We need a new industrial AC servo motor for the rental fleet. Customers bolt it to feeders, winders and indexing tables for a few months, then it goes to the next machine, so it gets hard use from people who don't own it. Plan on 3,000 a year. It runs on our 240 V three-phase drives (325 V bus, 15 A rms continuous, 40 A peak), which want a 5 V encoder with 2,000 lines, index and commutation signals, plus a contact that trips when the winding overheats. It has to hold 9.3 N m at stall in 40 °C air on a 300 mm square aluminium plate, give 19 N m for short peaks, and make 2.2 kW at 3,000 rpm, both ways. Loads are heavy, so I want at least 0.0025 kg m² in the rotor. Cogging should stay under 2% of stall torque. No brake.

The machines have a standard motor face: 127 mm square flange, four 10 mm holes on a 145 mm circle with M8 screws put in from behind, 110 h7 pilot 3 mm high. The shaft is 19 h6, ends 50 mm from the face, and has a 6 x 6 x 40 key and an M6 thread in the end. Belts and pinions pull sideways with up to 300 N at the middle of it. Room behind the face is 390 mm long and 140 mm wide, with 115 mm above the shaft axis for the connectors. Customers' cables need MIL-DTL-5015 shell size 20 receptacles, 20-4 for power and 20-29 for feedback, both on the same side.

Keep it under 22 kg. It gets hosed and sees oil at the shaft, so IP65. Machines travel by truck with the motor still on, so it must take 5 g bumps. And our workshop must be able to change the encoder without pulling the rotor.

**Design reasoning**

## What the duty comes down to

Power at speed is 7.0 N m × 314 rad/s = 2.2 kW, so holding 9.3 N m at stall heats the copper more. The other loads are 19 N m through every joint from winding to key, 300 N across the shaft, and 5 g on a motor that hangs from its flange.

## A rotor that is heavy and still strong enough

| Option | At the brief's limits | Verdict |
|---|---|---|
| Neodymium on the rotor surface | With twice the gap field, half the core length does; inertia is about 0.0015 kg m² | Misses 0.0025 |
| Ferrite on the surface | 27 mm of magnet face per pole, so the core grows by a third and the motor to about 420 mm | Misses 390 mm |
| Ferrite spokes between steel poles | Two 18 mm faces feed each pole, 36 mm in all | Chosen |

The rotor has eight poles, 69 mm across, in three modules 70 mm long. Each module holds eight ferrite blocks of 8 x 18 x 69 mm. Stall torque asks a shear of 9.3 / (2π × 0.035² × 0.21) = 5.8 kPa at the bore.

Spokes would short their flux through a steel shaft, so the shaft and end rings are austenitic stainless. The poles of each lamination hang on its hub by necks 0.8 mm wide, which saturate. At 19 N m, shared by 420 laminations and eight poles, a neck bends at about 60 MPa even without help from magnets or bars, against about 300 at yield. One tab per lamination drives the shaft: 19,000 / 12 / 420 = 3.8 N each.

## Smooth running without skew

With eight poles, 48 slots would cog 48 times a turn; 36 slots cog 72 times, and more weakly. Skewing the rotor would rule out straight bars through all three modules, and skewing the stator would twist the slots. Instead each pole face is crowned to a 22 mm radius, so the gap opens from 0.5 to 1.4 mm toward the magnets.

Each phase has twelve coils of six turns, with three 0.8 mm wires in parallel. I estimate 0.76 N m per peak ampere, which corresponds to 276 V peak between lines at 3,000 rpm, under the 325 V bus before load.

## Getting 240 W out

A phase has 41 m of wire at 1.51 mm², or 0.47 ohm cold. Hot ferrite is weaker, so stall takes about 11 A rms: 3 × 11² × 0.47 × 1.42 = 242 W. I estimate 126 °C in the end turns and 114 °C at the housing. At the worst angle one phase makes two thirds of the heat.

The stack therefore needs close metal contact with the frame. An iron frame would bring the motor to about 25 kg, so the frame is aluminium. A cast tube would need draft, 4 mm a side over 238 mm at one degree. An extrusion needs none, and its eight tie-bolt holes come with the section. Its octagon has corners for the bolts and bevels that clear the M8 mounting screws.

The housing is shrunk on with 0.2 mm of grip. Aluminium outgrows steel by 11.4e-6 × 111.7 × 94 = 0.12 mm, so 0.08 mm remains hot. A dog-point screw in a notch also keys and earths the stack.

## Shaft support

The 300 N acts 41.5 mm ahead of the front bearing, with the rear one 277.5 mm behind it. The front reaction is 300 × 319 / 277.5 = 345 N. A 6205 has over 100,000 hours of fatigue life there, so grease sets the interval.

Aluminium would open round a 52 mm bearing by 0.05 mm when hot, so the front one sits in a steel insert. A retainer clamps the bearing and the insert with it. The rear 6204 floats under a wave spring, which absorbs the difference in growth, and an O-ring stops its outer ring creeping.

The weakest section is the keyway's inner end: bending there is 300 × 20 / 540 = 11 MPa, and peak torsion 19,000 / 1,214 = 16 MPa. With notch factors of 2.2 and 3 they combine to 85, against about 200 for 303.

## Joints that survive the truck

Eight M5 bolts at 2.3 N m give about 2.3 kN each. The front joint would open at roughly 18,400 × 0.0615 / 2 = 566 N m; 5 g on 18 kg, 0.14 m behind it, makes about 125. Stainless bolts grow nearer to aluminium than carbon steel does, so heat adds less tension. Under 5 g the shaft bends about 0.02 mm in a 0.5 mm gap.

## Pieces and how they are made

| Piece | Material | Process | What that asks of the shape |
|---|---|---|---|
| Front and rear bells | A356 | gravity die cast, machined | draft, 3 mm fillets; a slide for the rear bell's lead hole |
| Housing | 6063-T6 | extruded, bored | one section throughout |
| Encoder cover | A380 | die cast | thin drafted walls, a slide for the receptacle |
| Stator and rotor laminations | M400-50A | stamped | one outline per die |
| Slot liners, wedges, separators | PET film | die cut, creased | plain channels |
| Shaft | stainless 303 | turned, milled, ground | steps falling both ways from one collar |
| End rings; insert; disc hub | 303; S235; 6061-T6 | turned | round |
| Spacer rings | stainless 304 | stamped | flat |
| Bearing retainer | S355 | laser cut, zinc plated | flat |
| Tie bolts | stainless 304 | headed, rolled | shank at blank diameter |
| Rotor bars | phenolic laminate | sawn, pointed | plain rod |
| Gasket, label | nitrile, PET | die cut | flat |
| Encoder board | FR4 | etched, assembled | flat |

Bearings, seals, magnets, wire, encoder head and disc, receptacles and small screws are bought.

## Wiring and sealing

Three 2.5 mm² leads rise from the rear end turns to the power receptacle, with loops that let it lift for soldering. Earth has its own screw in the rear bell. A 135 °C thermostat is bedded in the rear end turns. Its reinforced insulation separates the winding from the 5 V circuit, and its leads pass a grommet to the encoder board. Fifteen wires run from there to the feedback receptacle.

O-rings close both housing joints. Flat gaskets sit under the cover and receptacles, and a lip seal faces the driven machine's oil.

## Assembly and encoder changes

The stator is wound and impregnated, then the housing is shrunk on. The rotor core is stacked on eight bars that line up every hole, and slid onto the shaft. Rotor and front bell enter together from the drive end; the rear bell and tie bolts follow.

The encoder sits outside the rear bell. Four cover screws expose it; board, head and disc come off with the rotor in place. A new disc must be aligned to the back EMF.

## Check

| Target | Result |
|---|---|
| 9.3 N m at stall, 40 °C | to be tested; about 11 of 15 A rms |
| 19 N m peak | to be tested; about 32 of 40 A with hot magnets |
| 2.2 kW at 3,000 rpm | to be tested both ways; voltage and iron loss at load to be worked out |
| Inertia 0.0025 kg m² | met: laminations 0.0019, magnets 0.0007, rest 0.0004, about 0.003 |
| Cogging under 2% | to be tested |
| 300 N on the shaft | met, by the stresses and bearing load above |
| 390 long, 140 wide, 115 above axis | met without cable plugs: 350, 127, 102; if the buyer counts plugs in the 115 (still to be asked), the receptacles must move |
| 22 kg | met: 19 |
| Motor face, shaft, receptacles, drive signals, no brake | met, as specified |
| IP65 | to be tested |
| 5 g | to be tested; front joint and shaft have margin |
| Encoder change | met |
| 3,000 a year | winding time to be worked out |

Weak spots:

- PET film is good for about 130 °C, and the thermostat may open as late as 140. Before release, liners, wedges and separators must change to a class 155 film such as PEN, which costs more but leaves 15 K above the latest trip. The model still has them in PET.
- The thermostat may also open as early as 130 °C, only 4 K above the end turns at full stall load, and it touches only U and W. V must get one too, and the hottest phase at the worst angle be worked out.
- Nitrile suits about 100 °C and common bearing grease 110, so at full stall load both will need replacing sooner; the seals must change to FKM and the grease to a high-temperature one.
- The lip seal runs on soft 303; DIN 3760 asks for 45 HRC, so a hardened sleeve must go under it.
- The encoder's pad reaches about 110 °C against the head's 120, or 121 if the thermostat opens at 140, so the head must get a heat break.
- The insert's grip in the bell falls from 0.08 to about 0.02 mm when hot, or none at the fits' limits, which leaves the retainer to hold it; its hot clamping force must be worked out.
- A 114 °C housing burns at a touch. Before release the motor must get a hot-surface warning, and instructions that call for a guard, open enough for the cooling air, on every machine where people can reach it. The model still lacks both.

design.py (build123d, millimetres) builds the pieces and their assembly, and ends with product, the parts list, where each made piece names the folder of its shop programs. Its other words: bodies: what moves as one, the first standing still; joins: how the copies of a body hold; joints: a tree, each at 0 in the pose drawn; flexible: thin and springy; cables: drawn only; order: each copy with the way it comes from, and how far; show: about six seconds of the product at work; stands: false if it is held, hung or bolted down; mounted: what a wall, door or bench holds; in_place: wound, tied or threaded where it sits; carries: the load of its use; yearly: how many are made in a year; spec: the ratings, loads, sizes and flows of such a product; drives: what moves each axis; tools: tool points with their payload; tolerances: datums, sizes and fits that matter, by piece. Part 1 of 2:

FILE: design.py
"""Brushless AC servo motor, 127 mm flange: 8 poles, 240 V, 9.3 N m at stall, 2.2 kW at 3,000 rpm.

Round pieces have the shaft's axis as their z, with +z toward the drive end and +y up.
A name that ends in _AT is a station along the shaft, counted from the mounting face.
"""
from functools import cache
from math import cos, hypot, radians, sin, tan

from build123d import *


# ---- Mounting face: the metric servo flange with a 145 bolt circle, pilot 110 h7 and shaft 19 h6 ----
FLANGE, FLANGE_THICK, FLANGE_CORNER = 127, 15, 5
MOUNT_CIRCLE, MOUNT_HOLE = 145, 10
MOUNT_SPOT_D, MOUNT_SPOT_DEEP = 17.5, 1  # flat seats for M8 washers to ISO 7089 behind the flange
PILOT_D, PILOT_HIGH, PILOT_CHAMFER = 110, 3, 1
AXIS_HIGH = FLANGE / 2

# ---- Body ----
BODY, BODY_FLAT, BODY_EDGE = 126, 54, 4
FRONT_LONG, HOUSING_LONG, REAR_LONG, COVER_LONG = 26, 238, 46, 38.4
DRAFT, CORE_DRAFT, CAST_FILLET, LEAD_IN = 1, 2, 3, 0.5
LUG_OUT, LUG_EDGE = 41, 1
LABEL_LONG, LABEL_HIGH, LABEL_THICK, LABEL_CORNER, LABEL_AT = 60, 43, 0.25, 2, -153
GASKET_THICK, GASKET_GAP = 2, 1.6  # under the cover; squeezed by a fifth
SHELL_GASKET_THICK, SHELL_GASKET_GAP = 1, 0.8  # under the receptacles; likewise
HOUSING_FRONT_AT = -FRONT_LONG
HOUSING_REAR_AT = HOUSING_FRONT_AT - HOUSING_LONG
REAR_FACE_AT = HOUSING_REAR_AT - REAR_LONG
COVER_AT = REAR_FACE_AT - GASKET_GAP

# ---- Tie bolts and registers ----
TIES, TIE_CIRCLE, TIE_FIRST = 8, 123, 22.5
TIE_LONG, TIE_SHANK, TIE_THREAD_LONG, TIE_HEAD_D, TIE_HEAD_HIGH, TIE_KEY, TIE_KEY_DEEP = 280, 4.5, 20, 8.5, 5, 4, 2.75  # M5, head to ISO 4762
TIE_HOLE, TIE_THREAD_DEEP, TIE_POINT, TIE_FUNNEL_D = 5.5, 14, 0.7, 6.5  # the bolts are pointed, and each hole has a funnel where they enter
TIE_SINK_D, TIE_SINK_DEEP, WASHER_THICK = 9.5, 17, 1
BORE, BORE_LEAD, REGISTER_DEEP, LAND_D = 112, 1, 7, 110.5  # both registers, and the land that the stack stops on
STATOR_SEAT_D, STATOR_GRIP = 111.7, 0.2  # the housing is shrunk on at 200 C, and still grips when the thermostat opens; its seat is held to the tight side
DOWEL_D, DOWEL_LONG, DOWEL_IN, DOWEL_R, DOWEL_LEAD_D, DOWEL_HOLE, DOWEL_HOLE_DEEP = 3, 14, 7, 59.5, 3.6, 3.2, 8.5  # a dowel clocks each bell before its spigot enters
LOCK_SCREW_AT, LOCK_SCREW_LONG, DOG_D, DOG_LONG = -236, 8, 3.5, 2.5  # M5 to ISO 4028 from below: it keys and earths the stack
SPIGOT_D, SPIGOT_LONG, SPIGOT_BORE = BORE - 0.03, 6, 105
CORD, GROOVE_WIDE, GROOVE_DEEP, GROOVE_FROM = 1.5, 2.1, 1.15, 2  # O-ring grooves, which squeeze the cord by 23%
TAP_DRILL = {1.6: 1.25, 3: 2.5, 4: 3.3, 5: 4.2, 6: 5}
PITCH = {1.6: 0.35, 3: 0.5, 4: 0.7, 5: 0.8, 6: 1}

# ---- Front bearing and seal ----
SEAL_BORE, SEAL_D, SEAL_WIDE, SEAL_GRIP, SEAL_AT, THROAT_D = 22, 36, 7, 0.2, -4.5, 34.5  # lip seal to DIN 3760
FRONT_BEARING, FRONT_BEARING_AT = (25, 52, 15), -23  # 6205 to ISO 15, fixed
INSERT_D, INSERT_GRIP, INSERT_LIP, INSERT_LIP_BORE = 58, 0.08, 1.5, 46
INSERT_CLOSING = 0.03  # the seat is turned this much over size, and closes by it when the insert is pressed in
CLAMP_GAP = 0.15  # the outer ring stands proud of its seat, so that the retainer clamps it
FRONT_HUB_AT = FRONT_BEARING_AT + CLAMP_GAP
INSERT_AT = FRONT_BEARING_AT + FRONT_BEARING[2] + INSERT_LIP
FRONT_HUB_D, FRONT_FLOOR_AT = 75, -10
RETAINER_THICK, RETAINER_CIRCLE, RETAINER_SCREWS, RETAINER_THREAD_DEEP, M4_HOLE = 2.5, 66, 3, 9, 4.5
LOCK_THICK = 0.5  # toothed washers, pressed flat
CIRCLIP_THICK, CIRCLIP_GROOVE_D, CIRCLIP_GROOVE_WIDE = 1.2, 23.9, 1.35  # DIN 471: the groove is 1.3 to 1.44 wide
CIRCLIP_AT = FRONT_BEARING_AT + FRONT_BEARING[2]
CIRCLIP_FLANK_AT = CIRCLIP_AT + CIRCLIP_THICK + 0.05  # the flank that holds the rotor

# ---- Rear bell, from its joint face ----
REAR_PARTING, POWER_PAD_FROM, POWER_PAD_LONG, PAD_ROOT = 35, 2, 42, 1.5
PAD_WIDE, PAD_EDGE, POWER_PAD_HIGH, POWER_FROM = 44, 3, 80, 21.5
REAR_FLOOR, REAR_HUB_D, REAR_HUB_FROM = 38, 62, 20
REAR_BEARING, REAR_BEARING_AT, REAR_FLOAT = (20, 47, 14), -300, 0.02  # 6204 to ISO 15, floating
WAVE_ROOM, WAVE_THICK, WAVE_WALL, WAVE_SET, WAVES = 2, 0.46, 3.7, 0.3, 4
REAR_SEAT_DEEP = HOUSING_REAR_AT - REAR_BEARING_AT + WAVE_ROOM
CREEP_RING_FROM, SHAFT_HOLE = 29, 16
ENCODER_PAD_D, ENCODER_PAD_HIGH = 77, 3  # also centres the cover
COVER_SEAT_D = 100  # the cover's bosses stop on this land, which sets the gasket's squeeze
EARTH_R, EARTH_ANGLE, EARTH_SPOT_D, EARTH_SPOT_DEEP, LUG_THICK, LUG_RISE = 41.5, 22.5, 11, 1, 0.8, 3.3
GROMMET_R, GROMMET_ANGLE, GROMMET_SINK_D = 44, 157.5, 10
GROMMET_D, GROMMET_HOLE, GROMMET_BORE, GROMMET_WEB, GROMMET_LIP = 9.5, 7, 3, 1.6, 1.6  # its hole passes the thermostat's plug

# ---- Encoder cover, from its rim ----
COVER, COVER_FLAT, COVER_EDGE, FEEDBACK_PAD_HIGH = 109, 44, 1.5, 59.5
COVER_WALL, COVER_BACK, COVER_INSIDE_EDGE, COVER_CORE_DRAFT, COVER_FILLET = 3, 2.5, 25, 1.5, 1.5
COVER_CIRCLE, COVER_BOSS_D, COVER_SINK_D, COVER_FOOT, COVER_CEILING = 91, 13.5, 8.4, 4, 54
FEEDBACK_FROM = COVER_LONG / 2

# ---- Receptacles: MIL-DTL-5015 shell size 20, thread 1 1/4-18 UNEF ----
SHELL_FLANGE, SHELL_FLANGE_THICK, SHELL_HOLES, SHELL_HIGH = 38.1, 2.4, 29.4, 21.2
SHELL_THREAD_D, SHELL_PITCH, SHELL_TURNS, SHELL_NOSE, SHELL_BORE = 31.75, 25.4 / 18, 11, 2, 27
SHELL_TAIL_D, SHELL_TAIL, SHELL_INSERT_HIGH, PAD_HOLE, PAD_THREAD_DEEP = 28.6, 8, 3, 29.5, 6
POWER_PIN_D, POWER_PIN_HIGH, POWER_PIN_PITCH, CUP_LONG = 2.4, 20, 8.4, 5
SIGNAL_PIN_D, SIGNAL_PIN_HIGH, SIGNAL_RINGS = 1.6, 17, ((9, 12), (4.5, 4), (0, 1))

# ---- Stator: 36 slots, two layers, coil pitch 4 slots ----
SHEET, STACK_AT = 0.5, -42
MODULES, MODULE_LONG, SPACER_THICK = 3, 70, 2
STACK_LONG = MODULES * MODULE_LONG + (MODULES - 1) * SPACER_THICK
STATOR_SHEETS, MODULE_SHEETS = round(STACK_LONG / SHEET), round(MODULE_LONG / SHEET)
STATOR_D, STATOR_BORE, AIR_GAP = STATOR_SEAT_D + STATOR_GRIP, 70, 0.5
SLOTS, TOOTH, SLOT_MOUTH, SLOT_TOP, SLOT_FLOOR, SLOT_CORNER = 36, 2.8, 2.2, 36.2, 47, 0.75
SLOT_ANGLE = 360 / SLOTS
WELD_GROOVES, WELD_GROOVE_R = 4, 1.5
NOTCH_WIDE, NOTCH_FLOOR = 3.7, 54  # for the lock screw's dog
FILM, FILM_BEND, CUFF = 0.25, 0.25, 3  # liners, wedges and separators
WEDGE_LAP, SEPARATOR_LAP = 3, 2.5  # their legs lie inside the liner
RESIN = 0.05  # play round films and coils, which the impregnation fills
LINER_TOP, SEPARATOR_BACK, PAPER = SLOT_TOP + RESIN, 42.4, 0.2
LINER_FOLD = (SLOT_FLOOR - RESIN, LINER_TOP, 0, SLOT_CORNER - RESIN - FILM)  # back, tips of the legs, films outside it, inner radius
WEDGE_FOLD = (LINER_TOP, LINER_TOP + WEDGE_LAP, 1, FILM_BEND)
SEPARATOR_FOLD = (SEPARATOR_BACK, SEPARATOR_BACK - SEPARATOR_LAP, 1, FILM_BEND)
COIL_PITCH = 4
LAYERS = ((LINER_TOP + FILM + 2 * RESIN, SEPARATOR_BACK - FILM - 2 * RESIN, 2), (SEPARATOR_BACK + PAPER + 3 * RESIN, 46.4, 1))  # from, to, and films at each flank
COIL_STRAIGHT, COIL_ARM, COIL_FLARE, COIL_NOSE_WIDE, COIL_PARTING = 5, 15, 3.5, 6, 0.4  # the layers part toward the nose, to make room for the paper
LACING_D = 1.5
JUMPER_FROM, JUMPER_WIDE, JUMPER_THICK, JUMPER_ARC = 20.5, 2.4, 2, 320
PHASES = {"U": ((0, 1, 5), 42, 110), "V": ((3, 4, 8), 45, 100), "W": ((2, 6, 7), 48, 80)}  # coils of each nine, jumper radius, angle of the lead
PHASE_OF = [next(phase for phase in PHASES if k % 9 in PHASES[phase][0]) for k in range(SLOTS)]
MIXED_SLOTS = [k for k in range(SLOTS) if PHASE_OF[k] != PHASE_OF[k - COIL_PITCH]]
JUMPER_BACK_AT = STACK_AT - STACK_LONG - JUMPER_FROM - JUMPER_THICK
SPLICE_D, SPLICE_LONG, SPLICE_ANGLE = 5, 12, 0
THERMOSTAT_D, THERMOSTAT_THICK, THERMOSTAT_R, THERMOSTAT_ANGLE = 10, 5, 40.6, 165  # with its insulating cap; bedded in the rear end turns, across two phases

# ---- Rotor: 8 ferrite spokes in each module ----
POLES, ROTOR_D = 8, STATOR_BORE - 2 * AIR_GAP
# Each pole is crowned: the gap opens from 0.5 to 1.4 toward the magnets and the field is a sine, so no skew is needed.
POLE_FACE_R = 22
MAGNET_THICK, MAGNET_HIGH, MAGNET_LONG, MAGNET_FROM, MAGNET_PLAY = 8, 18, 69, 14.7, 0.1
MAGNET_MOUTH, NECK, NECK_TO, BARRIER_TO = 6, 0.8, 17, 18.5
BAR_D, BAR_HOLE, BAR_CIRCLE, BAR_POINT = 5, 5.15, 53, 1  # the rotor is stacked on its bars
RING_D, RING_THICK, ROTOR_BORE, SHEET_BORE = 68, 6, 26, 26.1  # the front ring slides on like the laminations; only the rear one is tight
SPACER_BORE, SPACER_BAR_HOLE, RING_BAR_HOLE = 26.3, 5.3, 5.3
TAB_WIDE, TAB_FROM, DRIVE_SLOT_WIDE, DRIVE_SLOT_FROM = 3.85, 11.5, 4, 11.2
MODULE_AT = [STACK_AT - k * (MODULE_LONG + SPACER_THICK) for k in range(MODULES)]

# ---- Shaft ----
SHAFT_D, SHAFT_END_AT, SHAFT_SHOULDER_AT, SHAFT_CHAMFER = 19, 50, PILOT_HIGH + 0.5, 1  # a hub that is drawn home clears pilot and seal
KEY, KEY_LONG, KEYWAY_WIDE, KEYWAY_DEEP, KEY_AT, KEY_ANGLE = 6, 40, 5.98, 3.5, 26, -45
END_THREAD_DEEP, END_CENTRE_D = 15, 8  # M6 with a 60 degree centre
JOURNAL_GRIP, JOURNAL_AT, COLLAR_D, SEAT_D, NECK_D = 0.005, -5, 31, ROTOR_BORE + 0.04, 25.6
TAIL_D, STUB_D, TAIL_CENTRE_D, SHOULDER_R = 13, 9.99, 4, 0.4

# ---- Encoder, from its pad on the rear bell ----
ENCODER_AT = REAR_FACE_AT - ENCODER_PAD_HIGH
HUB_BORE, HUB_D, HUB_FROM, HUB_LONG, HUB_NECK_D, HUB_SHOULDER, SET_SCREW_FROM = 10, 18, 1, 10, 14, 5.5, 2.75  # the hub seats on a shoulder, with the disc amid the head's fork
HUB_LEAD, DISC_D, DISC_THICK, DISC_PLAY = 0.5, 32, 0.7, 0.2  # the play lets the disc's tracks be centred on the hub's bore
HEAD_HIGH, HEAD_FOOT, HEAD_R, HEAD_SCREW_ANGLE, HEAD_BOSS_ANGLE, HEAD_BOSS_HOLE = 11.5, 2, 20, 80, 55, 2.2
HEAD_THREAD_DEEP, HEAD_BOSS_DEEP = 4, 3
HEAD_PINS, HEAD_PIN_PITCH, HEAD_PIN_Y, HEAD_PIN, HEAD_PIN_LONG, HEAD_PIN_HOLE = 8, 2, 18.5, 0.5, 3.5, 0.8
HEAD_SOCKET_HIGH, HEAD_SOCKET_TAIL = 4.3, 2.8
STANDOFF_LONG, STANDOFF_STUD, STANDOFF_CIRCLE = 16, 5, 54
BOARD_D, BOARD_THICK, BOARD_BORE, BOARD_HOLE, BOARD_FLAT, BOARD_SIDE_FLAT = 64, 1.6, 10, 3.2, 27, 30
WAY_PITCH, SOCKET_DEEP, SOCKET_HIGH, SOCKET_INSET, PLUG_OUT, FEEDBACK_WAYS = 1.25, 4.05, 4.25, 1, 2.5, 15  # JST GH

BOTTOM = (Align.CENTER, Align.CENTER, Align.MIN)
TOP = (Align.CENTER, Align.CENTER, Align.MAX)


def polar(r, angle):
    return r * cos(radians(angle)), r * sin(radians(angle))


def circle_of(d, count, first=0):
    return [polar(d / 2, first + 360 * k / count) for k in range(count)]


def lean(length, angle):
    return length * tan(radians(angle))


TIE_PLACES = circle_of(TIE_CIRCLE, TIES, TIE_FIRST)
MOUNT_PLACES = circle_of(MOUNT_CIRCLE, 4, 45)
RETAINER_PLACES = circle_of(RETAINER_CIRCLE, RETAINER_SCREWS, 90)
COVER_PLACES = circle_of(COVER_CIRCLE, 4, 45)
BAR_PLACES = circle_of(BAR_CIRCLE, POLES)
STANDOFF_PLACES = circle_of(STANDOFF_CIRCLE, 3, 90)
HEAD_SCREW_PLACES = [polar(HEAD_R, 90 + side * HEAD_SCREW_ANGLE) for side in (-1, 1)]
HEAD_BOSS_PLACES = [polar(HEAD_R, 90 + side * HEAD_BOSS_ANGLE) for side in (-1, 1)]
HEAD_PIN_PLACES = [((k - (HEAD_PINS - 1) / 2) * HEAD_PIN_PITCH, HEAD_PIN_Y) for k in range(HEAD_PINS)]
SHELL_PLACES = [(x * SHELL_HOLES / 2, y * SHELL_HOLES / 2) for x, y in ((1, 1), (-1, 1), (-1, -1), (1, -1))]
POWER_PINS = dict(zip("DABC", [(x * POWER_PIN_PITCH / 2, y * POWER_PIN_PITCH / 2) for x, y in ((1, 1), (-1, 1), (-1, -1), (1, -1))]))
SIGNAL_PINS = dict(zip("ABCDEFGHJKLMNPRST", [place for r, count in SIGNAL_RINGS for place in circle_of(2 * r, count, 180 / count)]))
EARTH_PLACE, GROMMET_PLACE, DOWEL_PLACE = polar(EARTH_R, EARTH_ANGLE), polar(GROMMET_R, GROMMET_ANGLE), (0, -DOWEL_R)


# ---- Sketches and features that several pieces share ----
def section(points, rounds=(), radius=0):
    """A half section (r, z) to revolve; the corners listed under rounds get the radius."""
    with BuildSketch(Plane.XZ) as sketch:
        Polygon(*points, align=None)
        if rounds:
            fillet([v for v in sketch.vertices() if any(hypot(v.X - points[k][0], v.Y - points[k][1]) < 1e-6 for k in rounds)], radius)
    return sketch.sketch


def octagon(across, flat, edge, pad_high=0):
    """The body's outline; with pad_high, a receptacle's pad stands on its top flat."""
    with BuildSketch() as sketch:
        Rectangle(across, across)
        chamfer(sketch.vertices(), (across - flat) / 2)
        if pad_high:
            Rectangle(PAD_WIDE, pad_high, align=(Align.CENTER, Align.MIN))
        fillet(sketch.vertices(), edge)
    return sketch.sketch


def drilled(d, deep):
    """A blind hole from z = 0 downward, with the drill's point."""
    with BuildPart() as hole:
        revolve(section([(0, 0), (d / 2, 0), (d / 2, -deep), (0, -deep - lean(d / 2, 20))]), Axis.Z)
    return hole.part


def drill_deep(d, deep):
    return deep + 3 * PITCH[d]


def tapped(d, deep, drill=None):
    """A tapped hole from z = 0 downward; the tap drill runs on past the thread."""
    with BuildPart() as hole:
        add(drilled(TAP_DRILL[d], drill or drill_deep(d, deep)))
        Cylinder(d / 2, deep, align=TOP)
    return hole.part


def dowel_hole():
    """A bell's hole for the housing's dowel, from z = 0 downward."""
    with BuildPart() as hole:
        add(drilled(DOWEL_HOLE, DOWEL_HOLE_DEEP))
        Cone(0, DOWEL_HOLE / 2 + LEAD_IN, DOWEL_HOLE / 2 + LEAD_IN, align=TOP)
    return hole.part


def spigot_outline():
    """(r, distance from the joint face) along a bell's spigot, with its O-ring groove and lead-in."""
    r, root = SPIGOT_D / 2, BORE / 2 - GROOVE_DEEP
    return [(r, 0), (r, GROOVE_FROM), (root, GROOVE_FROM), (root, GROOVE_FROM + GROOVE_WIDE), (r, GROOVE_FROM + GROOVE_WIDE), (r, SPIGOT_LONG - LEAD_IN), (r - LEAD_IN, SPIGOT_LONG)]


def pad_plane(high, back):
    return Plane((0, high, -back), x_dir=(1, 0, 0), z_dir=(0, 1, 0))


def from_behind(z):
    return Plane((0, 0, z), x_dir=(-1, 0, 0), z_dir=(0, 0, -1))


# ---- Front bell ----
def front_bell_skin():
    """The cast outside: a square flange whose corners are relieved behind it for the mounting screws."""
    bevel = (BODY + BODY_FLAT) / 2 * cos(radians(45))
    with BuildPart() as skin:
        with BuildSketch():
            RectangleRounded(FLANGE, FLANGE, FLANGE_CORNER)
        extrude(amount=-FRONT_LONG, taper=DRAFT)
        relief = section([(bevel + lean(FRONT_LONG - FLANGE_THICK, DRAFT), -FLANGE_THICK), (FLANGE, -FLANGE_THICK), (FLANGE, -FRONT_LONG), (bevel, -FRONT_LONG)], [0], CAST_FILLET)
        with PolarLocations(0, 4, 45):
            add(extrude(relief, amount=FLANGE / 2, both=True, mode=Mode.PRIVATE), mode=Mode.SUBTRACT)
        with BuildSketch() as lug:
            with Locations((-LUG_OUT, FLANGE / 2)):
                Rectangle(LUG_OUT, LUG_OUT, align=(Align.MIN, Align.MAX))
            fillet(lug.vertices().group_by(Axis.X)[0].sort_by(Axis.Y)[-1], LUG_EDGE)
        extrude(amount=-FRONT_LONG, taper=DRAFT)
    return skin.part


def front_pocket():
    """The cored room for the front end turns."""
    mouth = HOUSING_FRONT_AT - 2 * SPIGOT_LONG
    hub = lambda z: (FRONT_HUB_D / 2 + lean(z - FRONT_HUB_AT, CORE_DRAFT), z)
    rim = lambda z: (SPIGOT_BORE / 2 - lean(z - HOUSING_FRONT_AT + SPIGOT_LONG, CORE_DRAFT), z)
    return section([hub(FRONT_FLOOR_AT), rim(FRONT_FLOOR_AT), rim(mouth), hub(mouth)], [0, 1], CAST_FILLET)


def make_front_bell():
    pilot, seal, seat = PILOT_D / 2, SEAL_D / 2, INSERT_D / 2
    with BuildPart() as bell:
        add(front_bell_skin())
        revolve(section([(0, 0), (pilot, 0), (pilot, PILOT_HIGH - PILOT_CHAMFER), (pilot - PILOT_CHAMFER, PILOT_HIGH), (0, PILOT_HIGH)]), Axis.Z)
        revolve(section([(0, HOUSING_FRONT_AT), *[(r, HOUSING_FRONT_AT - z) for r, z in spigot_outline()], (0, HOUSING_FRONT_AT - SPIGOT_LONG)]), Axis.Z)
        revolve(front_pocket(), Axis.Z, mode=Mode.SUBTRACT)
        with Locations((0, 0, FRONT_HUB_AT)):
            Cylinder(FRONT_HUB_D / 2 + CAST_FILLET, FRONT_LONG, align=TOP, mode=Mode.SUBTRACT)
        revolve(section([(0, PILOT_HIGH), (seal + LEAD_IN, PILOT_HIGH), (seal, PILOT_HIGH - LEAD_IN), (seal, SEAL_AT), (THROAT_D / 2, SEAL_AT), (THROAT_D / 2, INSERT_AT),
                         (seat, INSERT_AT), (seat, FRONT_HUB_AT + LEAD_IN), (seat + LEAD_IN, FRONT_HUB_AT), (0, FRONT_HUB_AT)]), Axis.Z, mode=Mode.SUBTRACT)
        with Locations(*MOUNT_PLACES):
            CounterSinkHole(MOUNT_HOLE / 2, MOUNT_HOLE / 2 + LEAD_IN, FLANGE_THICK + CAST_FILLET, 90)
        with Locations(*[(x, y, MOUNT_SPOT_DEEP - FLANGE_THICK) for x, y in MOUNT_PLACES]):
            Cylinder(MOUNT_SPOT_D / 2, FRONT_LONG, align=TOP, mode=Mode.SUBTRACT)
        with Locations(*TIE_PLACES):
            CounterSinkHole(TAP_DRILL[5] / 2, TIE_HOLE / 2, FRONT_LONG, 90)
        with Locations(*[(x, y, HOUSING_FRONT_AT) for x, y in TIE_PLACES]):
            Cylinder(5 / 2, TIE_THREAD_DEEP, align=BOTTOM, mode=Mode.SUBTRACT)  # M5
            Cone(TIE_FUNNEL_D / 2, 0, TIE_FUNNEL_D / 2, align=BOTTOM, mode=Mode.SUBTRACT)
        with Locations(from_behind(HOUSING_FRONT_AT)):
            with Locations(DOWEL_PLACE):
                add(dowel_hole(), mode=Mode.SUBTRACT)
        with Locations(from_behind(FRONT_HUB_AT)):
            with Locations(*RETAINER_PLACES):
                add(tapped(4, RETAINER_THREAD_DEEP), mode=Mode.SUBTRACT)
    return bell.part


# ---- Housing, from its front end ----
def make_housing():
    r, lead, land, seat, stack = BORE / 2, lean(BORE_LEAD, 30), LAND_D / 2, STATOR_SEAT_D / 2, STACK_AT - HOUSING_FRONT_AT
    rear = REGISTER_DEEP - HOUSING_LONG
    with BuildPart() as housing:
        extrude(octagon(BODY, BODY_FLAT, BODY_EDGE), amount=-HOUSING_LONG)
        revolve(section([(0, 0), (r + lead, 0), (r, -BORE_LEAD), (r, -REGISTER_DEEP), (land, -REGISTER_DEEP), (land, stack), (seat, stack), (seat, rear), (r, rear - LEAD_IN),
                         (r, BORE_LEAD - HOUSING_LONG), (r + lead, -HOUSING_LONG), (0, -HOUSING_LONG)]), Axis.Z, mode=Mode.SUBTRACT)
        with Locations(from_behind(-HOUSING_LONG)):
            with Locations(*TIE_PLACES):
                CounterSinkHole(TIE_HOLE / 2, TIE_FUNNEL_D / 2, HOUSING_LONG, 90)  # extruded with the section
        with Locations(Plane.XY, from_behind(-HOUSING_LONG)):
            with Locations(DOWEL_PLACE):
                add(drilled(DOWEL_D, DOWEL_HOLE_DEEP), mode=Mode.SUBTRACT)
                Cone(0, DOWEL_LEAD_D / 2, DOWEL_LEAD_D / 2, align=TOP, mode=Mode.SUBTRACT)
        with Locations(Plane((0, -BODY / 2, LOCK_SCREW_AT - HOUSING_FRONT_AT), z_dir=(0, -1, 0))):
            Hole(5 / 2, BODY / 2 - NOTCH_FLOOR)  # M5
    return housing.part


# ---- Rear bell, from its joint face ----
def rear_bell_skin(pad_high):
    """The cast outside, widest at the parting line near its back."""
    outline = Plane.XY.offset(-REAR_PARTING) * octagon(FLANGE, BODY_FLAT + 1, PAD_EDGE, pad_high)
    with BuildPart() as skin:
        extrude(outline, amount=REAR_PARTING, taper=DRAFT)
        extrude(outline, amount=REAR_PARTING - REAR_LONG, taper=CORE_DRAFT)
        for end, beyond in ((-POWER_PAD_FROM, REAR_LONG), (-POWER_PAD_LONG, -REAR_LONG)):  # the pad stops short of both ends, with a blend at its root
            with BuildSketch(Plane.YZ) as step:
                Polygon((FLANGE / 2, end), (FLANGE, end), (FLANGE, end + beyond), (FLANGE / 2 - lean(REAR_LONG, CORE_DRAFT), end + beyond), align=None)
                fillet(step.vertices().sort_by_distance((FLANGE / 2, end))[0], PAD_ROOT)
            extrude(amount=PAD_WIDE, both=True, mode=Mode.SUBTRACT)
    return skin.part


def rear_pocket():
    """The cored room for the rear end turns and the leads."""
    mouth = 2 * SPIGOT_LONG
    hub = lambda z: (REAR_HUB_D / 2 - lean(z + REAR_HUB_FROM, CORE_DRAFT), z)
    rim = lambda z: (SPIGOT_BORE / 2 + lean(z - SPIGOT_LONG, CORE_DRAFT), z)
    return section([hub(-REAR_FLOOR), rim(-REAR_FLOOR), rim(mouth), hub(mouth)], [0, 1], CAST_FILLET)


def power_way():
    """The cored hole from the power pad down to the end turns."""
    deep, over = POWER_PAD_HIGH - REAR_HUB_D / 2 - 10, 40
    with BuildPart() as way:
        with Locations(pad_plane(POWER_PAD_HIGH - deep, POWER_FROM)):
            Cone(PAD_HOLE / 2 - lean(deep, CORE_DRAFT), PAD_HOLE / 2 + lean(over, CORE_DRAFT), deep + over, align=BOTTOM)
    return way.part


def make_rear_bell():
    seat, back = (REAR_BEARING[1] + REAR_FLOAT) / 2, -REAR_LONG - ENCODER_PAD_HIGH
    groove, pad, land = (CREEP_RING_FROM - GROOVE_WIDE / 2, CREEP_RING_FROM + GROOVE_WIDE / 2), ENCODER_PAD_D / 2, -REAR_LONG - GASKET_GAP
    with BuildPart() as bell:
        add(rear_bell_skin(POWER_PAD_HIGH + 2))
        split(bisect_by=pad_plane(POWER_PAD_HIGH, 0), keep=Keep.BOTTOM)
        revolve(section([(0, 0), *spigot_outline(), (0, SPIGOT_LONG)]), Axis.Z)
        revolve(section([(0, -REAR_LONG), (COVER_SEAT_D / 2, -REAR_LONG), (COVER_SEAT_D / 2, land), (pad, land), (pad, back + LEAD_IN), (pad - LEAD_IN, back), (0, back)]), Axis.Z)
        revolve(rear_pocket(), Axis.Z, mode=Mode.SUBTRACT)
        with Locations((0, 0, -REAR_HUB_FROM)):
            Cylinder(REAR_HUB_D / 2 + CAST_FILLET, REAR_LONG, align=BOTTOM, mode=Mode.SUBTRACT)
        revolve(section([(0, -REAR_HUB_FROM), (seat + LEAD_IN, -REAR_HUB_FROM), (seat, -REAR_HUB_FROM - LEAD_IN), (seat, -groove[0]), (seat + GROOVE_DEEP, -groove[0]), (seat + GROOVE_DEEP, -groove[1]),
                         (seat, -groove[1]), (seat, -REAR_SEAT_DEEP), (SHAFT_HOLE / 2, -REAR_SEAT_DEEP), (SHAFT_HOLE / 2, back), (0, back)]), Axis.Z, mode=Mode.SUBTRACT)
        add(power_way(), mode=Mode.SUBTRACT)
        with Locations(DOWEL_PLACE):
            add(dowel_hole(), mode=Mode.SUBTRACT)
        with Locations(pad_plane(POWER_PAD_HIGH, POWER_FROM)):
            with Locations(*SHELL_PLACES):
                add(tapped(3, PAD_THREAD_DEEP), mode=Mode.SUBTRACT)
        with Locations(from_behind(-REAR_LONG)):
            with Locations(*TIE_PLACES):
                CounterBoreHole(TIE_HOLE / 2, TIE_SINK_D / 2, TIE_SINK_DEEP, REAR_LONG)
        with Locations((0, 0, land)):
            with Locations(*COVER_PLACES, EARTH_PLACE):
                Cylinder(4 / 2, 1 - land - REAR_FLOOR, align=BOTTOM, mode=Mode.SUBTRACT)
            with Locations(GROMMET_PLACE):
                Cylinder(GROMMET_HOLE / 2, 1 - land - REAR_FLOOR, align=BOTTOM, mode=Mode.SUBTRACT)
                Cylinder(GROMMET_SINK_D / 2, -land - REAR_FLOOR - GROMMET_WEB, align=BOTTOM, mode=Mode.SUBTRACT)
        with Locations((*EARTH_PLACE, -REAR_FLOOR - EARTH_SPOT_DEEP)):  # bare metal under the earth lug
            Cylinder(EARTH_SPOT_D / 2, CAST_FILLET, align=BOTTOM, mode=Mode.SUBTRACT)
        with Locations(from_behind(back)):
            with Locations(*STANDOFF_PLACES):
                add(tapped(3, PAD_THREAD_DEEP), mode=Mode.SUBTRACT)
            with Locations(*HEAD_SCREW_PLACES):
                add(tapped(1.6, HEAD_THREAD_DEEP), mode=Mode.SUBTRACT)
            with Locations(*HEAD_BOSS_PLACES):
                add(drilled(HEAD_BOSS_HOLE, HEAD_BOSS_DEEP), mode=Mode.SUBTRACT)
    return bell.part


# ---- Encoder cover, from its rim ----
def cover_inside():
    """The cover's inside at the rim, with the four screw bosses."""
    side, flat = COVER / 2 - COVER_WALL, (COVER_FLAT - COVER_WALL) / 2
    half = [(flat, -side), (side, -flat), (side, flat), (side + flat - COVER_CEILING, COVER_CEILING)]
    with BuildSketch() as sketch:
        Polygon(*half, *[(-x, y) for x, y in half[::-1]], align=None)
        fillet(sketch.vertices(), COVER_INSIDE_EDGE)
        with PolarLocations(COVER_CIRCLE / 2, 4, 45):
            Circle(COVER_BOSS_D / 2, mode=Mode.SUBTRACT)
            Rectangle(COVER_BOSS_D, COVER_BOSS_D, align=(Align.MIN, Align.CENTER), mode=Mode.SUBTRACT)
        fillet([v for v in sketch.vertices() if abs(abs(v.X) - abs(v.Y)) < COVER_BOSS_D and hypot(v.X, v.Y) > COVER / 2 - COVER_WALL - 1], COVER_FILLET + 1)
    return sketch.sketch


def cover_room():
    with BuildPart() as room:
        extrude(cover_inside(), amount=COVER_BACK - COVER_LONG, taper=COVER_CORE_DRAFT)
        fillet(room.edges().group_by(Axis.Z)[0], COVER_FILLET)
    return room.part


def cover_skin():
    with BuildPart() as skin:
        extrude(octagon(COVER, COVER_FLAT - 1, PAD_EDGE, FEEDBACK_PAD_HIGH + 1), amount=-COVER_LONG, taper=DRAFT)
        fillet(skin.edges().group_by(Axis.Z)[0], COVER_EDGE)
        well = section([(0, 0), (COVER_SINK_D / 2, 0), (COVER_SINK_D / 2 + lean(COVER_LONG, COVER_CORE_DRAFT), -COVER_LONG), (0, -COVER_LONG)], [1], LEAD_IN)
        with Locations(*[(x, y, -COVER_FOOT) for x, y in COVER_PLACES]):  # wells for the screws
            add(revolve(well, Axis.Z, mode=Mode.PRIVATE), mode=Mode.SUBTRACT)
    return skin.part


def make_encoder_cover():
    with BuildPart() as cover:
        add(cover_skin())
        add(cover_room(), mode=Mode.SUBTRACT)
        split(bisect_by=pad_plane(FEEDBACK_PAD_HIGH, 0), keep=Keep.BOTTOM)
        with Locations(*COVER_PLACES):
            Hole(M4_HOLE / 2, COVER_FOOT)
        with Locations(pad_plane(FEEDBACK_PAD_HIGH, FEEDBACK_FROM)):
            Hole(PAD_HOLE / 2, SHELL_TAIL)
            with Locations(*SHELL_PLACES):
                Hole(3 / 2, SHELL_TAIL + 1)  # M3
    return cover.part


def cover_gasket_outline():
    with BuildSketch() as sketch:
        add(octagon(COVER, COVER_FLAT - 1, PAD_EDGE, FEEDBACK_PAD_HIGH))
        Circle(COVER_SEAT_D / 2 + LEAD_IN, mode=Mode.SUBTRACT)
    return sketch.sketch


def make_cover_gasket():
    with BuildPart() as gasket:
        extrude(cover_gasket_outline(), amount=GASKET_THICK)
    return gasket.part


def make_label():
    with BuildPart() as label:
        with BuildSketch():
            RectangleRounded(LABEL_LONG, LABEL_HIGH, LABEL_CORNER)
        extrude(amount=LABEL_THICK)
    return label.part


# ---- Stator ----
def slot_half(r):
    """Half the slot's width between parallel teeth."""
    return lean(r, 180 / SLOTS) - TOOTH / 2 / cos(radians(180 / SLOTS))


def slot_corners():
    """One slot on +x, as (x, y, corner radius), opening into the bore."""
    side = [(STATOR_BORE / 2 - 1, SLOT_MOUTH / 2, 0), (SLOT_TOP, SLOT_MOUTH / 2, 0), (SLOT_TOP, slot_half(SLOT_TOP), 0), (SLOT_FLOOR, slot_half(SLOT_FLOOR), SLOT_CORNER)]
    return [(x, -y, r) for x, y, r in side] + side[::-1]


def make_stator_lamination():
    with BuildSketch() as slot:
        Polygon(*[c[:2] for c in slot_corners()], align=None)
        fillet(slot.vertices().group_by(Axis.X)[-1], SLOT_CORNER)
    with BuildPart() as lamination:
        with BuildSketch():
            Circle(STATOR_D / 2)
            Circle(STATOR_BORE / 2, mode=Mode.SUBTRACT)
            with PolarLocations(0, SLOTS):
                add(slot.sketch, mode=Mode.SUBTRACT)
            with PolarLocations(STATOR_D / 2, WELD_GROOVES, 45):
                Circle(WELD_GROOVE_R, mode=Mode.SUBTRACT)
            with Locations((0, -NOTCH_FLOOR)):
                Rectangle(NOTCH_WIDE, NOTCH_WIDE, align=(Align.CENTER, Align.MAX), mode=Mode.SUBTRACT)
        extrude(amount=SHEET)
    return lamination.part


def flank(r, films):
    """Half the room that is left in a slot inside so many films."""
    return slot_half(r) - (RESIN + films * (FILM + RESIN)) / cos(radians(180 / SLOTS))


def channel(back, tips, films, bend):
    """The section of a film that is creased to a U in the slot on +x: its back lies across the slot, and its legs run along the flanks to tips."""
    inward = FILM if tips > back else -FILM
    with BuildSketch() as sketch:
        for floor, less, radius, mode in ((back, 0, bend + FILM, Mode.ADD), (back + inward, FILM / cos(radians(180 / SLOTS)), bend, Mode.SUBTRACT)):
            with BuildSketch(mode=mode) as trough:
                Polygon(*[(r, side * (flank(r, films) - less)) for r, side in ((tips, -1), (floor, -1), (floor, 1), (tips, 1))], align=None)
                fillet([v for v in trough.vertices() if abs(v.X - floor) < RESIN], radius)
    return sketch.sketch


def make_slot_liner():  # lines one slot right up to the tooth tips
    with BuildPart() as liner:
        extrude(channel(*LINER_FOLD), amount=STACK_LONG / 2 + CUFF, both=True)
    return liner.part


def make_slot_wedge():  # a cap behind the tooth tips, whose legs lap the liner
    with BuildPart() as wedge:
        extrude(channel(*WEDGE_FOLD), amount=STACK_LONG / 2 + CUFF, both=True)
    return wedge.part


def make_slot_separator():  # parts the layers where a slot holds two phases, and runs on under the phase paper
    with BuildPart() as separator:
        extrude(channel(*SEPARATOR_FOLD), amount=STACK_LONG / 2 + COIL_STRAIGHT, both=True)
    return separator.part


@cache
def nose_layers():
    """From and to, for the inner and the outer layer where they meet in a coil's nose."""
    (r0, r1, _), (r2, r3, _) = LAYERS
    return (r0 + COIL_FLARE, r1 + COIL_FLARE - COIL_PARTING), (r2 + COIL_FLARE + COIL_PARTING, r3 + COIL_FLARE)


def coil():
    """A lap coil of 6 turns, 3 x 0.8 mm wire: down the inner layer of slot 0, back in the outer layer four slots on."""
    span = COIL_PITCH * SLOT_ANGLE
    (inner, _), (_, outer) = nose_layers()
    with BuildPart() as turns:
        for (r0, r1, films), (n0, n1), angle in zip(LAYERS, nose_layers(), (0, span)):
            in_slot = [(r, side * flank(r, films)) for r, side in ((r0, -1), (r1, -1), (r1, 1), (r0, 1))]
            at_nose = [(r, side * COIL_NOSE_WIDE / 2) for r, side in ((n0, -1), (n1, -1), (n1, 1), (n0, 1))]
            for z, turn, outline in ((COIL_ARM, span / 2, at_nose), (COIL_STRAIGHT, angle, in_slot), (-STACK_LONG - COIL_STRAIGHT, angle, in_slot), (-STACK_LONG - COIL_ARM, span / 2, at_nose)):
                with BuildSketch(Plane.XY.offset(z).rotated((0, 0, turn))):
                    Polygon(*outline, align=None)
            loft(ruled=True)
        for z, way in ((COIL_ARM, 1), (-STACK_LONG - COIL_ARM, -1)):
            with BuildSketch(Plane.XZ.rotated((0, 0, span / 2))):
                with BuildLine():
                    nose = ThreePointArc((inner, z), ((inner + outer) / 2, z + way * (outer - inner) / 2), (outer, z))
                    Line(nose @ 1, nose @ 0)
                make_face()
            extrude(amount=COIL_NOSE_WIDE / 2, both=True)
    return turns.part


def thermostat_place():
    """The capsule's bed in the rear end turns, from the stack's front face; its z points outward."""
    return Rot(0, 0, THERMOSTAT_ANGLE) * Pos(THERMOSTAT_R, 0, -STACK_LONG - COIL_ARM) * Rot(0, 90, 0)


def winding(phase):
    """One phase: twelve coils in series through a sleeved jumper behind the rear end turns."""
    # Coils 5, 8 and 2 of each nine are joined the other way round. The links from coil to coil are drawn as one arc
    ninths, r, lead = PHASES[phase]
    angles = [k * SLOT_ANGLE for k in range(SLOTS) if k % 9 in ninths]
    one, back = coil(), -STACK_LONG - JUMPER_FROM
    with BuildPart() as wound:
        with Locations(*[Rot(0, 0, angle) for angle in angles]):
            add(one)
        with Locations(*[Rot(0, 0, angle + COIL_PITCH * 180 / SLOTS) * Pos(r, 0, back) for angle in angles]):
            Box(JUMPER_THICK, JUMPER_THICK, JUMPER_FROM - COIL_ARM - 1, align=BOTTOM)
        with BuildSketch(Plane.XZ.rotated((0, 0, lead - 2))):
            with Locations((r, back - JUMPER_THICK / 2)):
                Rectangle(JUMPER_WIDE, JUMPER_THICK)
        revolve(axis=Axis.Z, revolution_arc=JUMPER_ARC + 4)
        with Locations(thermostat_place()):  # the wires give way to the capsule
            Cylinder(THERMOSTAT_D / 2, THERMOSTAT_THICK, align=TOP, mode=Mode.SUBTRACT)
    return wound.part


def make_u_winding():
    return winding("U")


def make_v_winding():
    return winding("V")


def make_w_winding():
    return winding("W")


@cache
def phase_paper():
    """The paper in the front end turns: a collar between the layers, and a leaf between each two coils of unlike phase. All are drawn as one piece"""
    half, middle = COIL_PITCH * SLOT_ANGLE / 2, SEPARATOR_BACK + RESIN + PAPER / 2
    (inner, _), (_, outer) = nose_layers()
    root, nose = Vector(middle, 0, COIL_STRAIGHT), Vector(*polar(middle + COIL_FLARE, half), COIL_ARM)
    line = [(middle, CUFF + RESIN), *[(hypot(p.X, p.Y), p.Z) for p in (root + (nose - root) * t for t in (0.02, 0.33, 0.66, 0.98))]]
    with BuildPart() as leaf:
        for in_slot, at_nose, turn in (((LAYERS[0][0], middle), (inner, middle + COIL_FLARE), -half), ((middle, LAYERS[1][1]), (middle + COIL_FLARE, outer), half)):
            for z, angle, (r0, r1) in ((COIL_STRAIGHT, turn, in_slot), (COIL_ARM, 0, at_nose)):
                with BuildSketch(Plane.XY.offset(z).rotated((0, 0, angle))):
                    with Locations(((r0 + r1) / 2, 0)):
                        Rectangle(r1 - r0, 2 * PAPER)
            loft(ruled=True)
        with Locations((inner, 0, COIL_ARM)):
            Box(outer - inner, 2 * PAPER, JUMPER_FROM - COIL_ARM - LEAD_IN, align=(Align.MIN, Align.CENTER, Align.MIN))
    with BuildPart() as paper:
        revolve(section([*[(r - PAPER / 2, z) for r, z in line], *[(r + PAPER / 2, z) for r, z in line[::-1]]]), Axis.Z)
        with Locations(*[Rot(0, 0, (k - 0.5) * SLOT_ANGLE + half) for k in range(SLOTS) if PHASE_OF[k] != PHASE_OF[k - 1]]):
            add(leaf.part)
    return paper.part


def make_front_phase_paper():
    return phase_paper()


def make_rear_phase_paper():
    with BuildPart() as paper:
        add(mirror(phase_paper(), Plane.XY.offset(-STACK_LONG / 2), mode=Mode.PRIVATE))
        with Locations(thermostat_place()):
            Cylinder(THERMOSTAT_D / 2, THERMOSTAT_THICK, align=TOP, mode=Mode.SUBTRACT)
    return paper.part


def make_lacing_cord():  # binds the noses of the coils
    with BuildPart() as cord:
        Torus(hypot(LAYERS[1][1] + COIL_FLARE, COIL_NOSE_WIDE / 2) + LACING_D / 2, LACING_D / 2)
    return cord.part


def make_star_splice():
    with BuildPart() as splice:
        Cylinder(SPLICE_D / 2, SPLICE_LONG, rotation=(90, 0, 0))
        with Locations((0, 0, SPLICE_D / 2)):
            Box(SPLICE_D, SPLICE_LONG, SPLICE_D / 2, align=TOP)
    return splice.part


def make_thermostat():
    with BuildPart() as capsule:
        Cylinder(THERMOSTAT_D / 2, THERMOSTAT_THICK, align=TOP)
        fillet(capsule.edges().sort_by(Axis.Z)[0], 1)
    return capsule.part


# ---- Rotor ----
def magnet_slot_corners():
    """One magnet's slot on +x: lips outside, and inside a barrier that leaves the poles only thin necks."""
    neck = lambda x: lean(x, 180 / POLES) - NECK / 2 / cos(radians(180 / POLES))
    floor, lip, half = MAGNET_FROM - MAGNET_PLAY, MAGNET_FROM + MAGNET_HIGH + MAGNET_PLAY, MAGNET_THICK / 2 + MAGNET_PLAY
    side = [(floor, neck(floor)), (NECK_TO, neck(NECK_TO)), (BARRIER_TO, half), (lip, half), (lip, MAGNET_MOUTH / 2), (ROTOR_D / 2 + 1, MAGNET_MOUTH / 2)]
    return [(x, -y) for x, y in side] + side[::-1]


def pole_faces():
    """The rotor's outline: one crowned arc for each pole."""
    with BuildSketch() as sketch:
        with PolarLocations(ROTOR_D / 2 - POLE_FACE_R, POLES):
            Circle(POLE_FACE_R)
    return sketch.sketch


def make_rotor_lamination():
    # It fits in the slug of the stator's bore, from which a motor maker's die takes it; a die that gives one piece a stroke needs a strip of its own
    with BuildPart() as lamination:
        with BuildSketch():
            add(pole_faces())
            Circle(SHEET_BORE / 2, mode=Mode.SUBTRACT)
            with Locations((TAB_FROM, 0)):
                Rectangle(SHEET_BORE / 2 - TAB_FROM + 1, TAB_WIDE, align=(Align.MIN, Align.CENTER))
            with PolarLocations(0, POLES, 180 / POLES):
                Polygon(*magnet_slot_corners(), align=None, mode=Mode.SUBTRACT)
            with Locations(*BAR_PLACES):
                Circle(BAR_HOLE / 2, mode=Mode.SUBTRACT)
        extrude(amount=SHEET)
    return lamination.part


def make_magnet():  # magnetised through its thickness, like poles facing each other
    with BuildPart() as magnet:
        Box(MAGNET_HIGH, MAGNET_THICK, MAGNET_LONG, align=(Align.MIN, Align.CENTER, Align.CENTER))
    return magnet.part


def make_rotor_bar():
    with BuildPart() as bar:
        Cylinder(BAR_D / 2, STACK_LONG + 2 * RING_THICK, align=BOTTOM)
        chamfer(bar.edges().filter_by(GeomType.CIRCLE), BAR_POINT)
    return bar.part


def end_ring(bore):
    with BuildPart() as ring:
        Cylinder(RING_D / 2, RING_THICK, align=BOTTOM)
        Hole(bore / 2)
        chamfer(ring.edges().filter_by(GeomType.CIRCLE), LEAD_IN)
        with Locations(*BAR_PLACES):
            Hole(RING_BAR_HOLE / 2)
    return ring.part


def make_front_end_ring():  # slides along the seat to the collar
    return end_ring(SHEET_BORE)


def make_rear_end_ring():  # guided by the bars, and shrunk on the last of the seat
    return end_ring(ROTOR_BORE)


def make_spacer_ring():
    with BuildPart() as ring:
        Cylinder(RING_D / 2, SPACER_THICK, align=BOTTOM)
        Hole(SPACER_BORE / 2)
        with Locations(*BAR_PLACES):
            Hole(SPACER_BAR_HOLE / 2)
    return ring.part


def shaft_steps():
    """(diameter, from, to) from the drive end to the encoder."""
    rear_shoulder, rotor_end = REAR_BEARING_AT + REAR_BEARING[2], STACK_AT - STACK_LONG - RING_THICK - 1
    ends = [(SHAFT_D, SHAFT_SHOULDER_AT), (SEAL_BORE, JOURNAL_AT), (FRONT_BEARING[0] + JOURNAL_GRIP, FRONT_BEARING_AT), (COLLAR_D, STACK_AT + RING_THICK), (SEAT_D, rotor_end), (NECK_D, rear_shoulder),
            (REAR_BEARING[0] + JOURNAL_GRIP, REAR_BEARING_AT - LEAD_IN), (TAIL_D, ENCODER_AT - HUB_FROM), (STUB_D, ENCODER_AT - HUB_FROM - HUB_LONG)]
    return [(d, start, end) for (d, end), start in zip(ends, [SHAFT_END_AT] + [end for _, end in ends])]


def shaft_lead(d):
    return SHAFT_CHAMFER if d == SHAFT_D else (SEAT_D - NECK_D) / 2 if d == SEAT_D else LEAD_IN


def shaft_outline():
    """(r, z) along the shaft, each step with a lead-in on the side from which its mate comes."""
    points = []
    for d, start, end in shaft_steps():
        r, lead = d / 2, shaft_lead(d)
        points += [(r - lead, start), (r, start - lead)] if start >= FRONT_BEARING_AT else [(r, start)]
        points += [(r, end + lead), (r - lead, end)] if end < FRONT_BEARING_AT else [(r, end)]
    return [p for p, after in zip(points, points[1:] + [(0, 0)]) if hypot(p[0] - after[0], p[1] - after[1]) > 1e-6]


def make_shaft():
    outline, groove = [(0, SHAFT_END_AT), *shaft_outline()], CIRCLIP_FLANK_AT - CIRCLIP_GROOVE_WIDE
    roots = [k for k in range(2, len(outline) - 1) for a, b in ((k - 1, k + 1), (k + 1, k - 1)) if outline[a][1] == outline[k][1] and outline[a][0] > outline[k][0] == outline[b][0]]
    slot_long = STACK_AT - REAR_BEARING_AT - REAR_BEARING[2] + 2 * DRIVE_SLOT_WIDE
    with BuildPart() as shaft:
        revolve(section([*outline, (0, outline[-1][1])], roots, SHOULDER_R), Axis.Z)
        revolve(section([(CIRCLIP_GROOVE_D / 2, groove), (COLLAR_D, groove), (COLLAR_D, groove + CIRCLIP_GROOVE_WIDE), (CIRCLIP_GROOVE_D / 2, groove + CIRCLIP_GROOVE_WIDE)]), Axis.Z, mode=Mode.SUBTRACT)
        with BuildSketch(Plane.YZ.offset(SHAFT_D / 2 - KEYWAY_DEEP)):
            with Locations((0, KEY_AT)):
                SlotOverall(KEY_LONG, KEYWAY_WIDE, rotation=90)
        extrude(amount=KEY, mode=Mode.SUBTRACT)
        with BuildSketch(Plane.YZ.offset(DRIVE_SLOT_FROM)):  # takes the tabs of the rotor laminations
            with Locations((0, STACK_AT + DRIVE_SLOT_WIDE - slot_long / 2)):
                SlotOverall(slot_long, DRIVE_SLOT_WIDE, rotation=90)
        extrude(amount=DRIVE_SLOT_WIDE, mode=Mode.SUBTRACT)
        with Locations((0, 0, SHAFT_END_AT)):
            add(tapped(6, END_THREAD_DEEP), mode=Mode.SUBTRACT)
            Cone(0, END_CENTRE_D / 2, lean(END_CENTRE_D / 2, 60), align=TOP, mode=Mode.SUBTRACT)
        with Locations((0, 0, outline[-1][1])):  # centre for turning and grinding
            Cone(TAIL_CENTRE_D / 2, 0, lean(TAIL_CENTRE_D / 2, 60), align=BOTTOM, mode=Mode.SUBTRACT)
    return shaft.part

def make_key():
    with BuildPart() as key:
        with BuildSketch():
            SlotOverall(KEY_LONG, KEY)
        extrude(amount=KEY)
    return key.part


# ---- Bearings and seals ----
def inner_ring(bore, outside, wide):
    with BuildPart() as ring:
        Cylinder(bore / 2 + 0.16 * (outside - bore), wide, align=BOTTOM)
        Hole(bore / 2)
        chamfer(ring.edges().filter_by(GeomType.CIRCLE).group_by(SortBy.RADIUS)[0], LEAD_IN)
    return ring.part


def outer_ring(bore, outside, wide):
    inside, land, shield = bore / 2 + 0.16 * (outside - bore) + 0.1, outside / 2 - 0.16 * (outside - bore), 0.3
    with BuildPart() as ring:
        revolve(section([(inside, shield), (land, shield), (land, 0), (outside / 2, 0), (outside / 2, wide), (land, wide), (land, wide - shield), (inside, wide - shield)]), Axis.Z)
        chamfer(ring.edges().filter_by(GeomType.CIRCLE).group_by(SortBy.RADIUS)[-1], LEAD_IN)
    return ring.part


def make_front_bearing_inner():
    return inner_ring(*FRONT_BEARING)


def make_front_bearing_outer():
    return outer_ring(*FRONT_BEARING)


def make_rear_bearing_inner():
    return inner_ring(*REAR_BEARING)


def make_rear_bearing_outer():
    return outer_ring(*REAR_BEARING)


def make_bearing_insert():  # from its open end
    r, seat, long = (INSERT_D + INSERT_GRIP) / 2, (FRONT_BEARING[1] + INSERT_CLOSING) / 2, INSERT_AT - FRONT_HUB_AT
    with BuildPart() as insert:
        revolve(section([(seat + LEAD_IN, 0), (r, 0), (r, long - LEAD_IN), (r - LEAD_IN, long), (INSERT_LIP_BORE / 2, long), (INSERT_LIP_BORE / 2, long - INSERT_LIP), (seat, long - INSERT_LIP), (seat, LEAD_IN)]), Axis.Z)
    return insert.part


def make_bearing_retainer():
    with BuildPart() as retainer:
        Cylinder(FRONT_HUB_D / 2, RETAINER_THICK, align=BOTTOM)
        Hole(INSERT_LIP_BORE / 2)
        with Locations(*RETAINER_PLACES):
            Hole(M4_HOLE / 2)
    return retainer.part


def make_circlip():  # DIN 471 25 x 1.2
    r = CIRCLIP_GROOVE_D / 2
    with BuildPart() as clip:
        with BuildSketch():
            with Locations((0.6, 0)):
                Circle(r + 2.4)
            with PolarLocations(r + 2.2, 2, 166, 56):
                Circle(2.2)
                Circle(1, mode=Mode.SUBTRACT)
            Circle(r, mode=Mode.SUBTRACT)
            Rectangle(2 * r, 2.5, align=(Align.MAX, Align.CENTER), mode=Mode.SUBTRACT)
        extrude(amount=CIRCLIP_THICK)
    return clip.part


def make_wave_spring():  # 3.8 high when free; drawn a little higher than its room
    rise, outside = (WAVE_ROOM + WAVE_SET - WAVE_THICK) / 2, REAR_BEARING[1] / 2 - 0.2
    rims = [Edge.make_spline([Vector(*polar(r, a), rise * (1 - cos(radians(WAVES * a)))) for a in range(-55, 296, 5)]) for r in (outside - WAVE_WALL, outside)]
    with BuildPart() as spring:
        add(Solid.extrude(Face.make_surface_from_curves(*rims), (0, 0, WAVE_THICK)))
    return spring.part


def make_shaft_seal():  # its lip points out, against the oil of the driven machine
    lip, r, wall = SEAL_BORE / 2 - 0.2, (SEAL_D + SEAL_GRIP) / 2, 1.5
    with BuildPart() as seal:
        revolve(section([(r, 0), (r, SEAL_WIDE), (r - wall, SEAL_WIDE), (r - wall, wall), (lip + 2.4, wall), (lip + 2.4, 5.5), (lip + 0.8, 5.5), (lip, 4.5), (lip + 0.8, 3), (lip + 0.8, 0)]), Axis.Z)
    return seal.part


def o_ring(bore):
    with BuildPart() as ring:
        Torus((bore + CORD) / 2, CORD / 2)
    return ring.part


def make_housing_o_ring():
    return o_ring(BORE - 2 * CORD)


def make_bearing_o_ring():
    return o_ring(REAR_BEARING[1])


# ---- Encoder; its pieces have +z toward the rear ----
def make_disc_hub():
    bore, r, neck, lead = HUB_BORE / 2, HUB_D / 2, HUB_NECK_D / 2, HUB_LEAD
    with BuildPart() as hub:
        revolve(section([(bore + lead, 0), (r, 0), (r, HUB_SHOULDER), (neck, HUB_SHOULDER), (neck, HUB_LONG - lead), (neck - lead, HUB_LONG), (bore, HUB_LONG), (bore, lead)]), Axis.Z)
        with BuildSketch(Plane.XZ):
            with Locations((0, SET_SCREW_FROM)):
                Circle(3 / 2)
        extrude(amount=r, mode=Mode.SUBTRACT)
    return hub.part


def make_code_disc():
    with BuildPart() as disc:
        Cylinder(DISC_D / 2, DISC_THICK, align=BOTTOM)
        Hole((HUB_NECK_D + DISC_PLAY) / 2)
    return disc.part


def make_encoder_head():  # a fork round the disc: light source below, detector above
    disc, inside, fork, outside = HUB_FROM + HUB_SHOULDER, HUB_D / 2 + 1.5, DISC_D / 2 + 0.8, HEAD_R + 3
    fork_section = section([(inside, 0), (outside, 0), (outside, HEAD_HIGH), (inside, HEAD_HIGH), (inside, disc + DISC_THICK + 0.8), (fork, disc + DISC_THICK + 0.8), (fork, disc - 0.8), (inside, disc - 0.8)])
    foot_section = section([(fork, 0), (outside, 0), (outside, HEAD_FOOT), (fork, HEAD_FOOT)])
    with BuildPart() as head:
        revolve(fork_section.rotate(Axis.Z, 45), Axis.Z, 90)
        revolve(foot_section, Axis.Z, 180)
        with Locations(*HEAD_SCREW_PLACES):
            Hole(1.8 / 2, HEAD_FOOT)
        with Locations(*HEAD_BOSS_PLACES):
            Cylinder(HEAD_BOSS_HOLE / 2 - 0.05, 1.5, align=TOP)
        with Locations(*[(x, y, HEAD_HIGH) for x, y in HEAD_PIN_PLACES]):
            Box(HEAD_PIN, HEAD_PIN, HEAD_PIN_LONG, align=BOTTOM)
    return head.part


def make_head_socket():  # hangs under the board, so that the board unplugs from the head
    with BuildPart() as strip:
        Box(HEAD_PINS * HEAD_PIN_PITCH, HEAD_PIN_PITCH, HEAD_SOCKET_HIGH, align=TOP)
        with GridLocations(HEAD_PIN_PITCH, 0, HEAD_PINS, 1):
            Box(HEAD_PIN, HEAD_PIN, HEAD_SOCKET_TAIL, align=BOTTOM)
            with Locations((0, 0, -HEAD_SOCKET_HIGH)):
                Box(HEAD_PIN, HEAD_PIN, HEAD_SOCKET_HIGH - 0.5, align=BOTTOM, mode=Mode.SUBTRACT)
    return strip.part


def make_standoff():
    with BuildPart() as standoff:
        with BuildSketch():
            RegularPolygon(5.5 / 2, 6, major_radius=False)
        extrude(amount=STANDOFF_LONG)
        Cylinder(3 / 2, STANDOFF_STUD, align=TOP)
        with Locations((0, 0, STANDOFF_LONG)):
            Hole(3 / 2, 8)
    return standoff.part


def board_outline():
    with BuildSketch() as sketch:
        Circle(BOARD_D / 2)
        with Locations((BOARD_SIDE_FLAT, -BOARD_FLAT)):
            Rectangle(BOARD_D, BOARD_D, align=(Align.MAX, Align.MIN), mode=Mode.INTERSECT)
        Circle(BOARD_BORE / 2, mode=Mode.SUBTRACT)
    return sketch.sketch


def make_encoder_board():
    with BuildPart() as board:
        extrude(board_outline(), amount=BOARD_THICK)
        with Locations(*STANDOFF_PLACES):
            Hole(BOARD_HOLE / 2)
        with Locations(*HEAD_PIN_PLACES):
            Hole(HEAD_PIN_HOLE / 2)
    return board.part


def plug_nose(ways, play):
    """The keyed section of a JST GH plug, in its socket's mouth."""
    with BuildSketch(Plane.XZ) as sketch:
        with Locations((0, SOCKET_HIGH / 2 - 0.2)):
            Rectangle((ways + 1) * WAY_PITCH + 2 * play, 2.6 + 2 * play)
            Rectangle(2 + 2 * play, 1.8 + play, align=(Align.CENTER, Align.MIN))
    return sketch.sketch


def socket(ways):
    """Side entry, with its mouth at y = 0, facing -y."""
    mouth = plug_nose(ways, 0.05)
    with BuildPart() as body:
        Box((ways - 1) * WAY_PITCH + 4.5, SOCKET_DEEP, SOCKET_HIGH, align=(Align.CENTER, Align.MIN, Align.MIN))
        extrude(mouth, amount=0.8 - SOCKET_DEEP, mode=Mode.SUBTRACT)
    return body.part


def plug(ways):
    nose = plug_nose(ways, 0)
    with BuildPart() as body:
        extrude(nose, amount=0.8 - SOCKET_DEEP)
        Box((ways - 1) * WAY_PITCH + 3.5, PLUG_OUT, SOCKET_HIGH, align=(Align.CENTER, Align.MAX, Align.MIN))
    return body.part


def make_feedback_socket():
    return socket(FEEDBACK_WAYS)


def make_feedback_plug():
    return plug(FEEDBACK_WAYS)


def make_thermostat_socket():
    return socket(2)


def make_thermostat_plug():
    return plug(2)


# ---- Receptacles, from the underside of their flange ----
def shell_flange(hole):
    with BuildSketch() as sketch:
        RectangleRounded(SHELL_FLANGE, SHELL_FLANGE, (SHELL_FLANGE - SHELL_HOLES) / 2)
        Circle(hole / 2, mode=Mode.SUBTRACT)
        with Locations(*SHELL_PLACES):
            Circle(3.2 / 2, mode=Mode.SUBTRACT)
    return sketch.sketch
